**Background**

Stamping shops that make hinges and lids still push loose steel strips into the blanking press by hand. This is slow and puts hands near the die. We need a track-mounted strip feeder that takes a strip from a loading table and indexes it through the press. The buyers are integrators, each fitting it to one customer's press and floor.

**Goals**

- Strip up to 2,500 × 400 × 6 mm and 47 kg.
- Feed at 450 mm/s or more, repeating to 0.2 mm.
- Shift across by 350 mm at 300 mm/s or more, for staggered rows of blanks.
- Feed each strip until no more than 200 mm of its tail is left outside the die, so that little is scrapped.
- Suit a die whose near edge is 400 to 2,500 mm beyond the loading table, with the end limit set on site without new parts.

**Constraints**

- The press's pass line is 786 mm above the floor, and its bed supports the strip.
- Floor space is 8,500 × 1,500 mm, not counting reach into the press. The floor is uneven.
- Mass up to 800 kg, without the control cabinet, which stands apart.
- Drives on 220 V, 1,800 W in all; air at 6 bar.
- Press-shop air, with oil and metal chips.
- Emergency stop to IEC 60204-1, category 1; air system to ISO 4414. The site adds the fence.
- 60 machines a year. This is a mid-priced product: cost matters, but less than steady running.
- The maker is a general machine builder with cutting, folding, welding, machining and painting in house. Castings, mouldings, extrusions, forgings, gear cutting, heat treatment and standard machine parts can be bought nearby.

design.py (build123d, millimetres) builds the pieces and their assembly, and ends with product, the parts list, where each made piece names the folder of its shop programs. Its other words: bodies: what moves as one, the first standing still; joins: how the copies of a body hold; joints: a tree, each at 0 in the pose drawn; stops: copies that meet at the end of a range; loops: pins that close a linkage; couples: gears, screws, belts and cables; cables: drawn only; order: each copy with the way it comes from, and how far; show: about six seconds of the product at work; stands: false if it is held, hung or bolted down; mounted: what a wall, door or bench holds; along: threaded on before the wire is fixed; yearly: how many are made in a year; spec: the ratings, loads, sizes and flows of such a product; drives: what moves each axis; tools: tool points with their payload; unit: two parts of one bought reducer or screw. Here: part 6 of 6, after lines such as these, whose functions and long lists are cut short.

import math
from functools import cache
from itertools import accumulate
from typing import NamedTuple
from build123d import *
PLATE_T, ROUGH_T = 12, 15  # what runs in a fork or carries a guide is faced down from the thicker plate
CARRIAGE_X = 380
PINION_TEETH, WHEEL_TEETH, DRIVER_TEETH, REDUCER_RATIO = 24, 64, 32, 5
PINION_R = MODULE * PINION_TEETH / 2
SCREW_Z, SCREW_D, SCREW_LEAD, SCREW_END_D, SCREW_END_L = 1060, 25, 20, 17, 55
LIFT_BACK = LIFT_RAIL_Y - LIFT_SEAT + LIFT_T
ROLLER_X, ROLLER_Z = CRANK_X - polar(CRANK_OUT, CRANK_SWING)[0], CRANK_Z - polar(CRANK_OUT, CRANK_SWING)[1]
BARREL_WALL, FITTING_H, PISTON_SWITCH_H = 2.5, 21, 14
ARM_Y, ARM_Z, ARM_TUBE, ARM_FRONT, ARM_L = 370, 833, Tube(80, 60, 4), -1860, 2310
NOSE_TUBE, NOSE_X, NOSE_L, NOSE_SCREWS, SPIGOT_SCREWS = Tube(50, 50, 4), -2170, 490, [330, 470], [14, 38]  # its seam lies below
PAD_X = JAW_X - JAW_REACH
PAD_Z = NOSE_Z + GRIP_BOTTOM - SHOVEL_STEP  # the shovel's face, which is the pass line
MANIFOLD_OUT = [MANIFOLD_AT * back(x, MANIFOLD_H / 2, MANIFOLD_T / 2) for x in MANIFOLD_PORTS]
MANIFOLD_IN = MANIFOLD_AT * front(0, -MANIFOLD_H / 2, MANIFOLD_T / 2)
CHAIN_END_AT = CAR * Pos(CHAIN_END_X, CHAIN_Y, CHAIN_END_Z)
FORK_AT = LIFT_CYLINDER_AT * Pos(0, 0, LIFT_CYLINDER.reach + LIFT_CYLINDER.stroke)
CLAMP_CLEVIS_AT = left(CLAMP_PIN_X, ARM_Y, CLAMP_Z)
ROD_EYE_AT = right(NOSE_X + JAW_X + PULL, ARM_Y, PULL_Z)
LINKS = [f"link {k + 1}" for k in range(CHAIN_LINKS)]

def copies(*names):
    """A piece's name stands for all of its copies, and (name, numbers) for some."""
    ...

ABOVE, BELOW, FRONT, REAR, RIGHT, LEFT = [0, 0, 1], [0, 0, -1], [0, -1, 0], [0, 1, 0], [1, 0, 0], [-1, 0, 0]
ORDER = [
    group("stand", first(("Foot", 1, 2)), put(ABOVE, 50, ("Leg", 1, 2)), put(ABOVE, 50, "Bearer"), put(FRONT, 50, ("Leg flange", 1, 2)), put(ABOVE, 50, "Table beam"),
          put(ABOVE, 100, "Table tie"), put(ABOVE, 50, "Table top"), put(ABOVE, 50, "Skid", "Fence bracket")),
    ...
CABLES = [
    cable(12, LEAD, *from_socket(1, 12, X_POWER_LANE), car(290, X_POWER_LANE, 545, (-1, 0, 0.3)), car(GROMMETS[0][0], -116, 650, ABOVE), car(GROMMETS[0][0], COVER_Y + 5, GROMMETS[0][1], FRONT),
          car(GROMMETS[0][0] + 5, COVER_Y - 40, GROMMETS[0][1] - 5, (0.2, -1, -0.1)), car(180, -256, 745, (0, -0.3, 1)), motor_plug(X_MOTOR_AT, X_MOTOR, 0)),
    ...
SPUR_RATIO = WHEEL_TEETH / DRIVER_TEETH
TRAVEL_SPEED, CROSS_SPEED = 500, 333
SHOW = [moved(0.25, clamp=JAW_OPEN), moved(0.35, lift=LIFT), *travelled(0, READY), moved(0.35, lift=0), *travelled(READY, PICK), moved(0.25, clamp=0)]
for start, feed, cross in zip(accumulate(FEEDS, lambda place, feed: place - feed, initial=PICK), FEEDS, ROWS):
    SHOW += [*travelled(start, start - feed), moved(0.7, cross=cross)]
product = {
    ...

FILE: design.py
    "loops": [
        {"between": ["arm", "crank"], "type": "slot", "at": [CARRIAGE_X + ROLLER_X, LIFT_BACK + PLATE_T / 2, ROLLER_Z], "axis": REAR, "along": RIGHT},
        {"between": ["lift piston", "crank"], "type": "slot", "at": list(FORK_AT.position), "axis": REAR, "along": ABOVE},
        {"between": ["pull rod", "jaws"], "at": list(ROD_EYE_AT.position), "axis": REAR},
        {"between": ["clamp piston", "lever"], "at": list(CLAMP_CLEVIS_AT.position), "axis": REAR},
        {"between": [LINKS[-1], "carriage"], "at": list(CHAIN_END_AT.position), "axis": REAR},
    ],
    "couples": [
        {"follows": "pinion", "drive": "travel", "ratio": math.degrees(1 / PINION_R), "between": ["Pinion shaft-1", "Rack-1"]},
        {"follows": "reducer shaft", "drive": "pinion", "ratio": -SPUR_RATIO, "between": ["Drive gear-1", "Gear wheel-1"]},
        {"follows": "travel rotor", "drive": "reducer shaft", "ratio": REDUCER_RATIO, "between": ["Reducer input-1", "Reducer output-1"], "unit": True},
        {"follows": "cross screw", "drive": "cross", "ratio": -360 / SCREW_LEAD, "between": ["Ball screw-1", "Ball nut-1"], "unit": True},
    ],
    # Feed and cross are made with the arm down, once the shovel has left the skids; the lift only takes the empty jaws back over the next strip.
    # At 6 bar the lift's 1680 N become 2530 N on the crank, and the clamp's 1180 N become 4070 N in the rod and 2830 N on the teeth.
    # A jam trips the cross driver on its following error; the arm bears that drive's peak at 135 MPa.
    "drives": [
        {"joint": "travel", "by": ["Travel motor-1", "Travel rotor-1"], "rated": 1750, "peak": 5000, "speed": TRAVEL_SPEED},
        {"joint": "cross", "by": ["Cross motor-1", "Cross rotor-1"], "rated": 670, "peak": 2000, "speed": CROSS_SPEED},
        {"joint": "lift", "by": ["Lift cylinder-1", "Lift piston-1"], "rated": 2100, "peak": 2350, "speed": 130},
        {"joint": "clamp", "by": ["Clamp cylinder-1", "Clamp piston-1"], "rated": 135, "peak": 150, "speed": 100},
    ],
    # The largest strip, 2500 x 400 x 6, slides on the table and the press's bed, which are level; the jaws hold only its tail. The die stands
    # 400 mm or more beyond the table, with its face on the pass line. Arm and lift are sized for the strip's whole weight at the jaws:
    # the arm then gives 14 mm, besides the 3.5 mm of its own sag that the shims take out.
    # Biting teeth, 88 mm apart, hold 1000 N along the strip and 45 N m against its swing, so staggered rows are for lid stock to 1.2 mm,
    # and thicker strip runs straight along the fence.
    "tools": [{"on": "Shovel-1", "at": [NOSE_X + PAD_X, ARM_Y, PAD_Z], "payload_kg": 47}],
    "cables": CABLES,
    "order": ORDER,
    "show": SHOW,
    "stands": False,
    "mounted": copies("Levelling foot", "Chain floor run"),
    "spec": {
        "grams": 620000,  # an estimate, without the cabinet
        "volts": 220, "watts": 1800,
        # The air's way through the manifold; before and after it runs in hoses and bought valves
        "flows": [{"of": "air", "bar": 6, "bore": 4, "in": list((MANIFOLD_IN * Pos(0, 0, FITTING_H - 2)).position),
                   "out": list((outlet * Pos(0, 0, FITTING_H - 2)).position)} for outlet in MANIFOLD_OUT[:2]],
    },
}
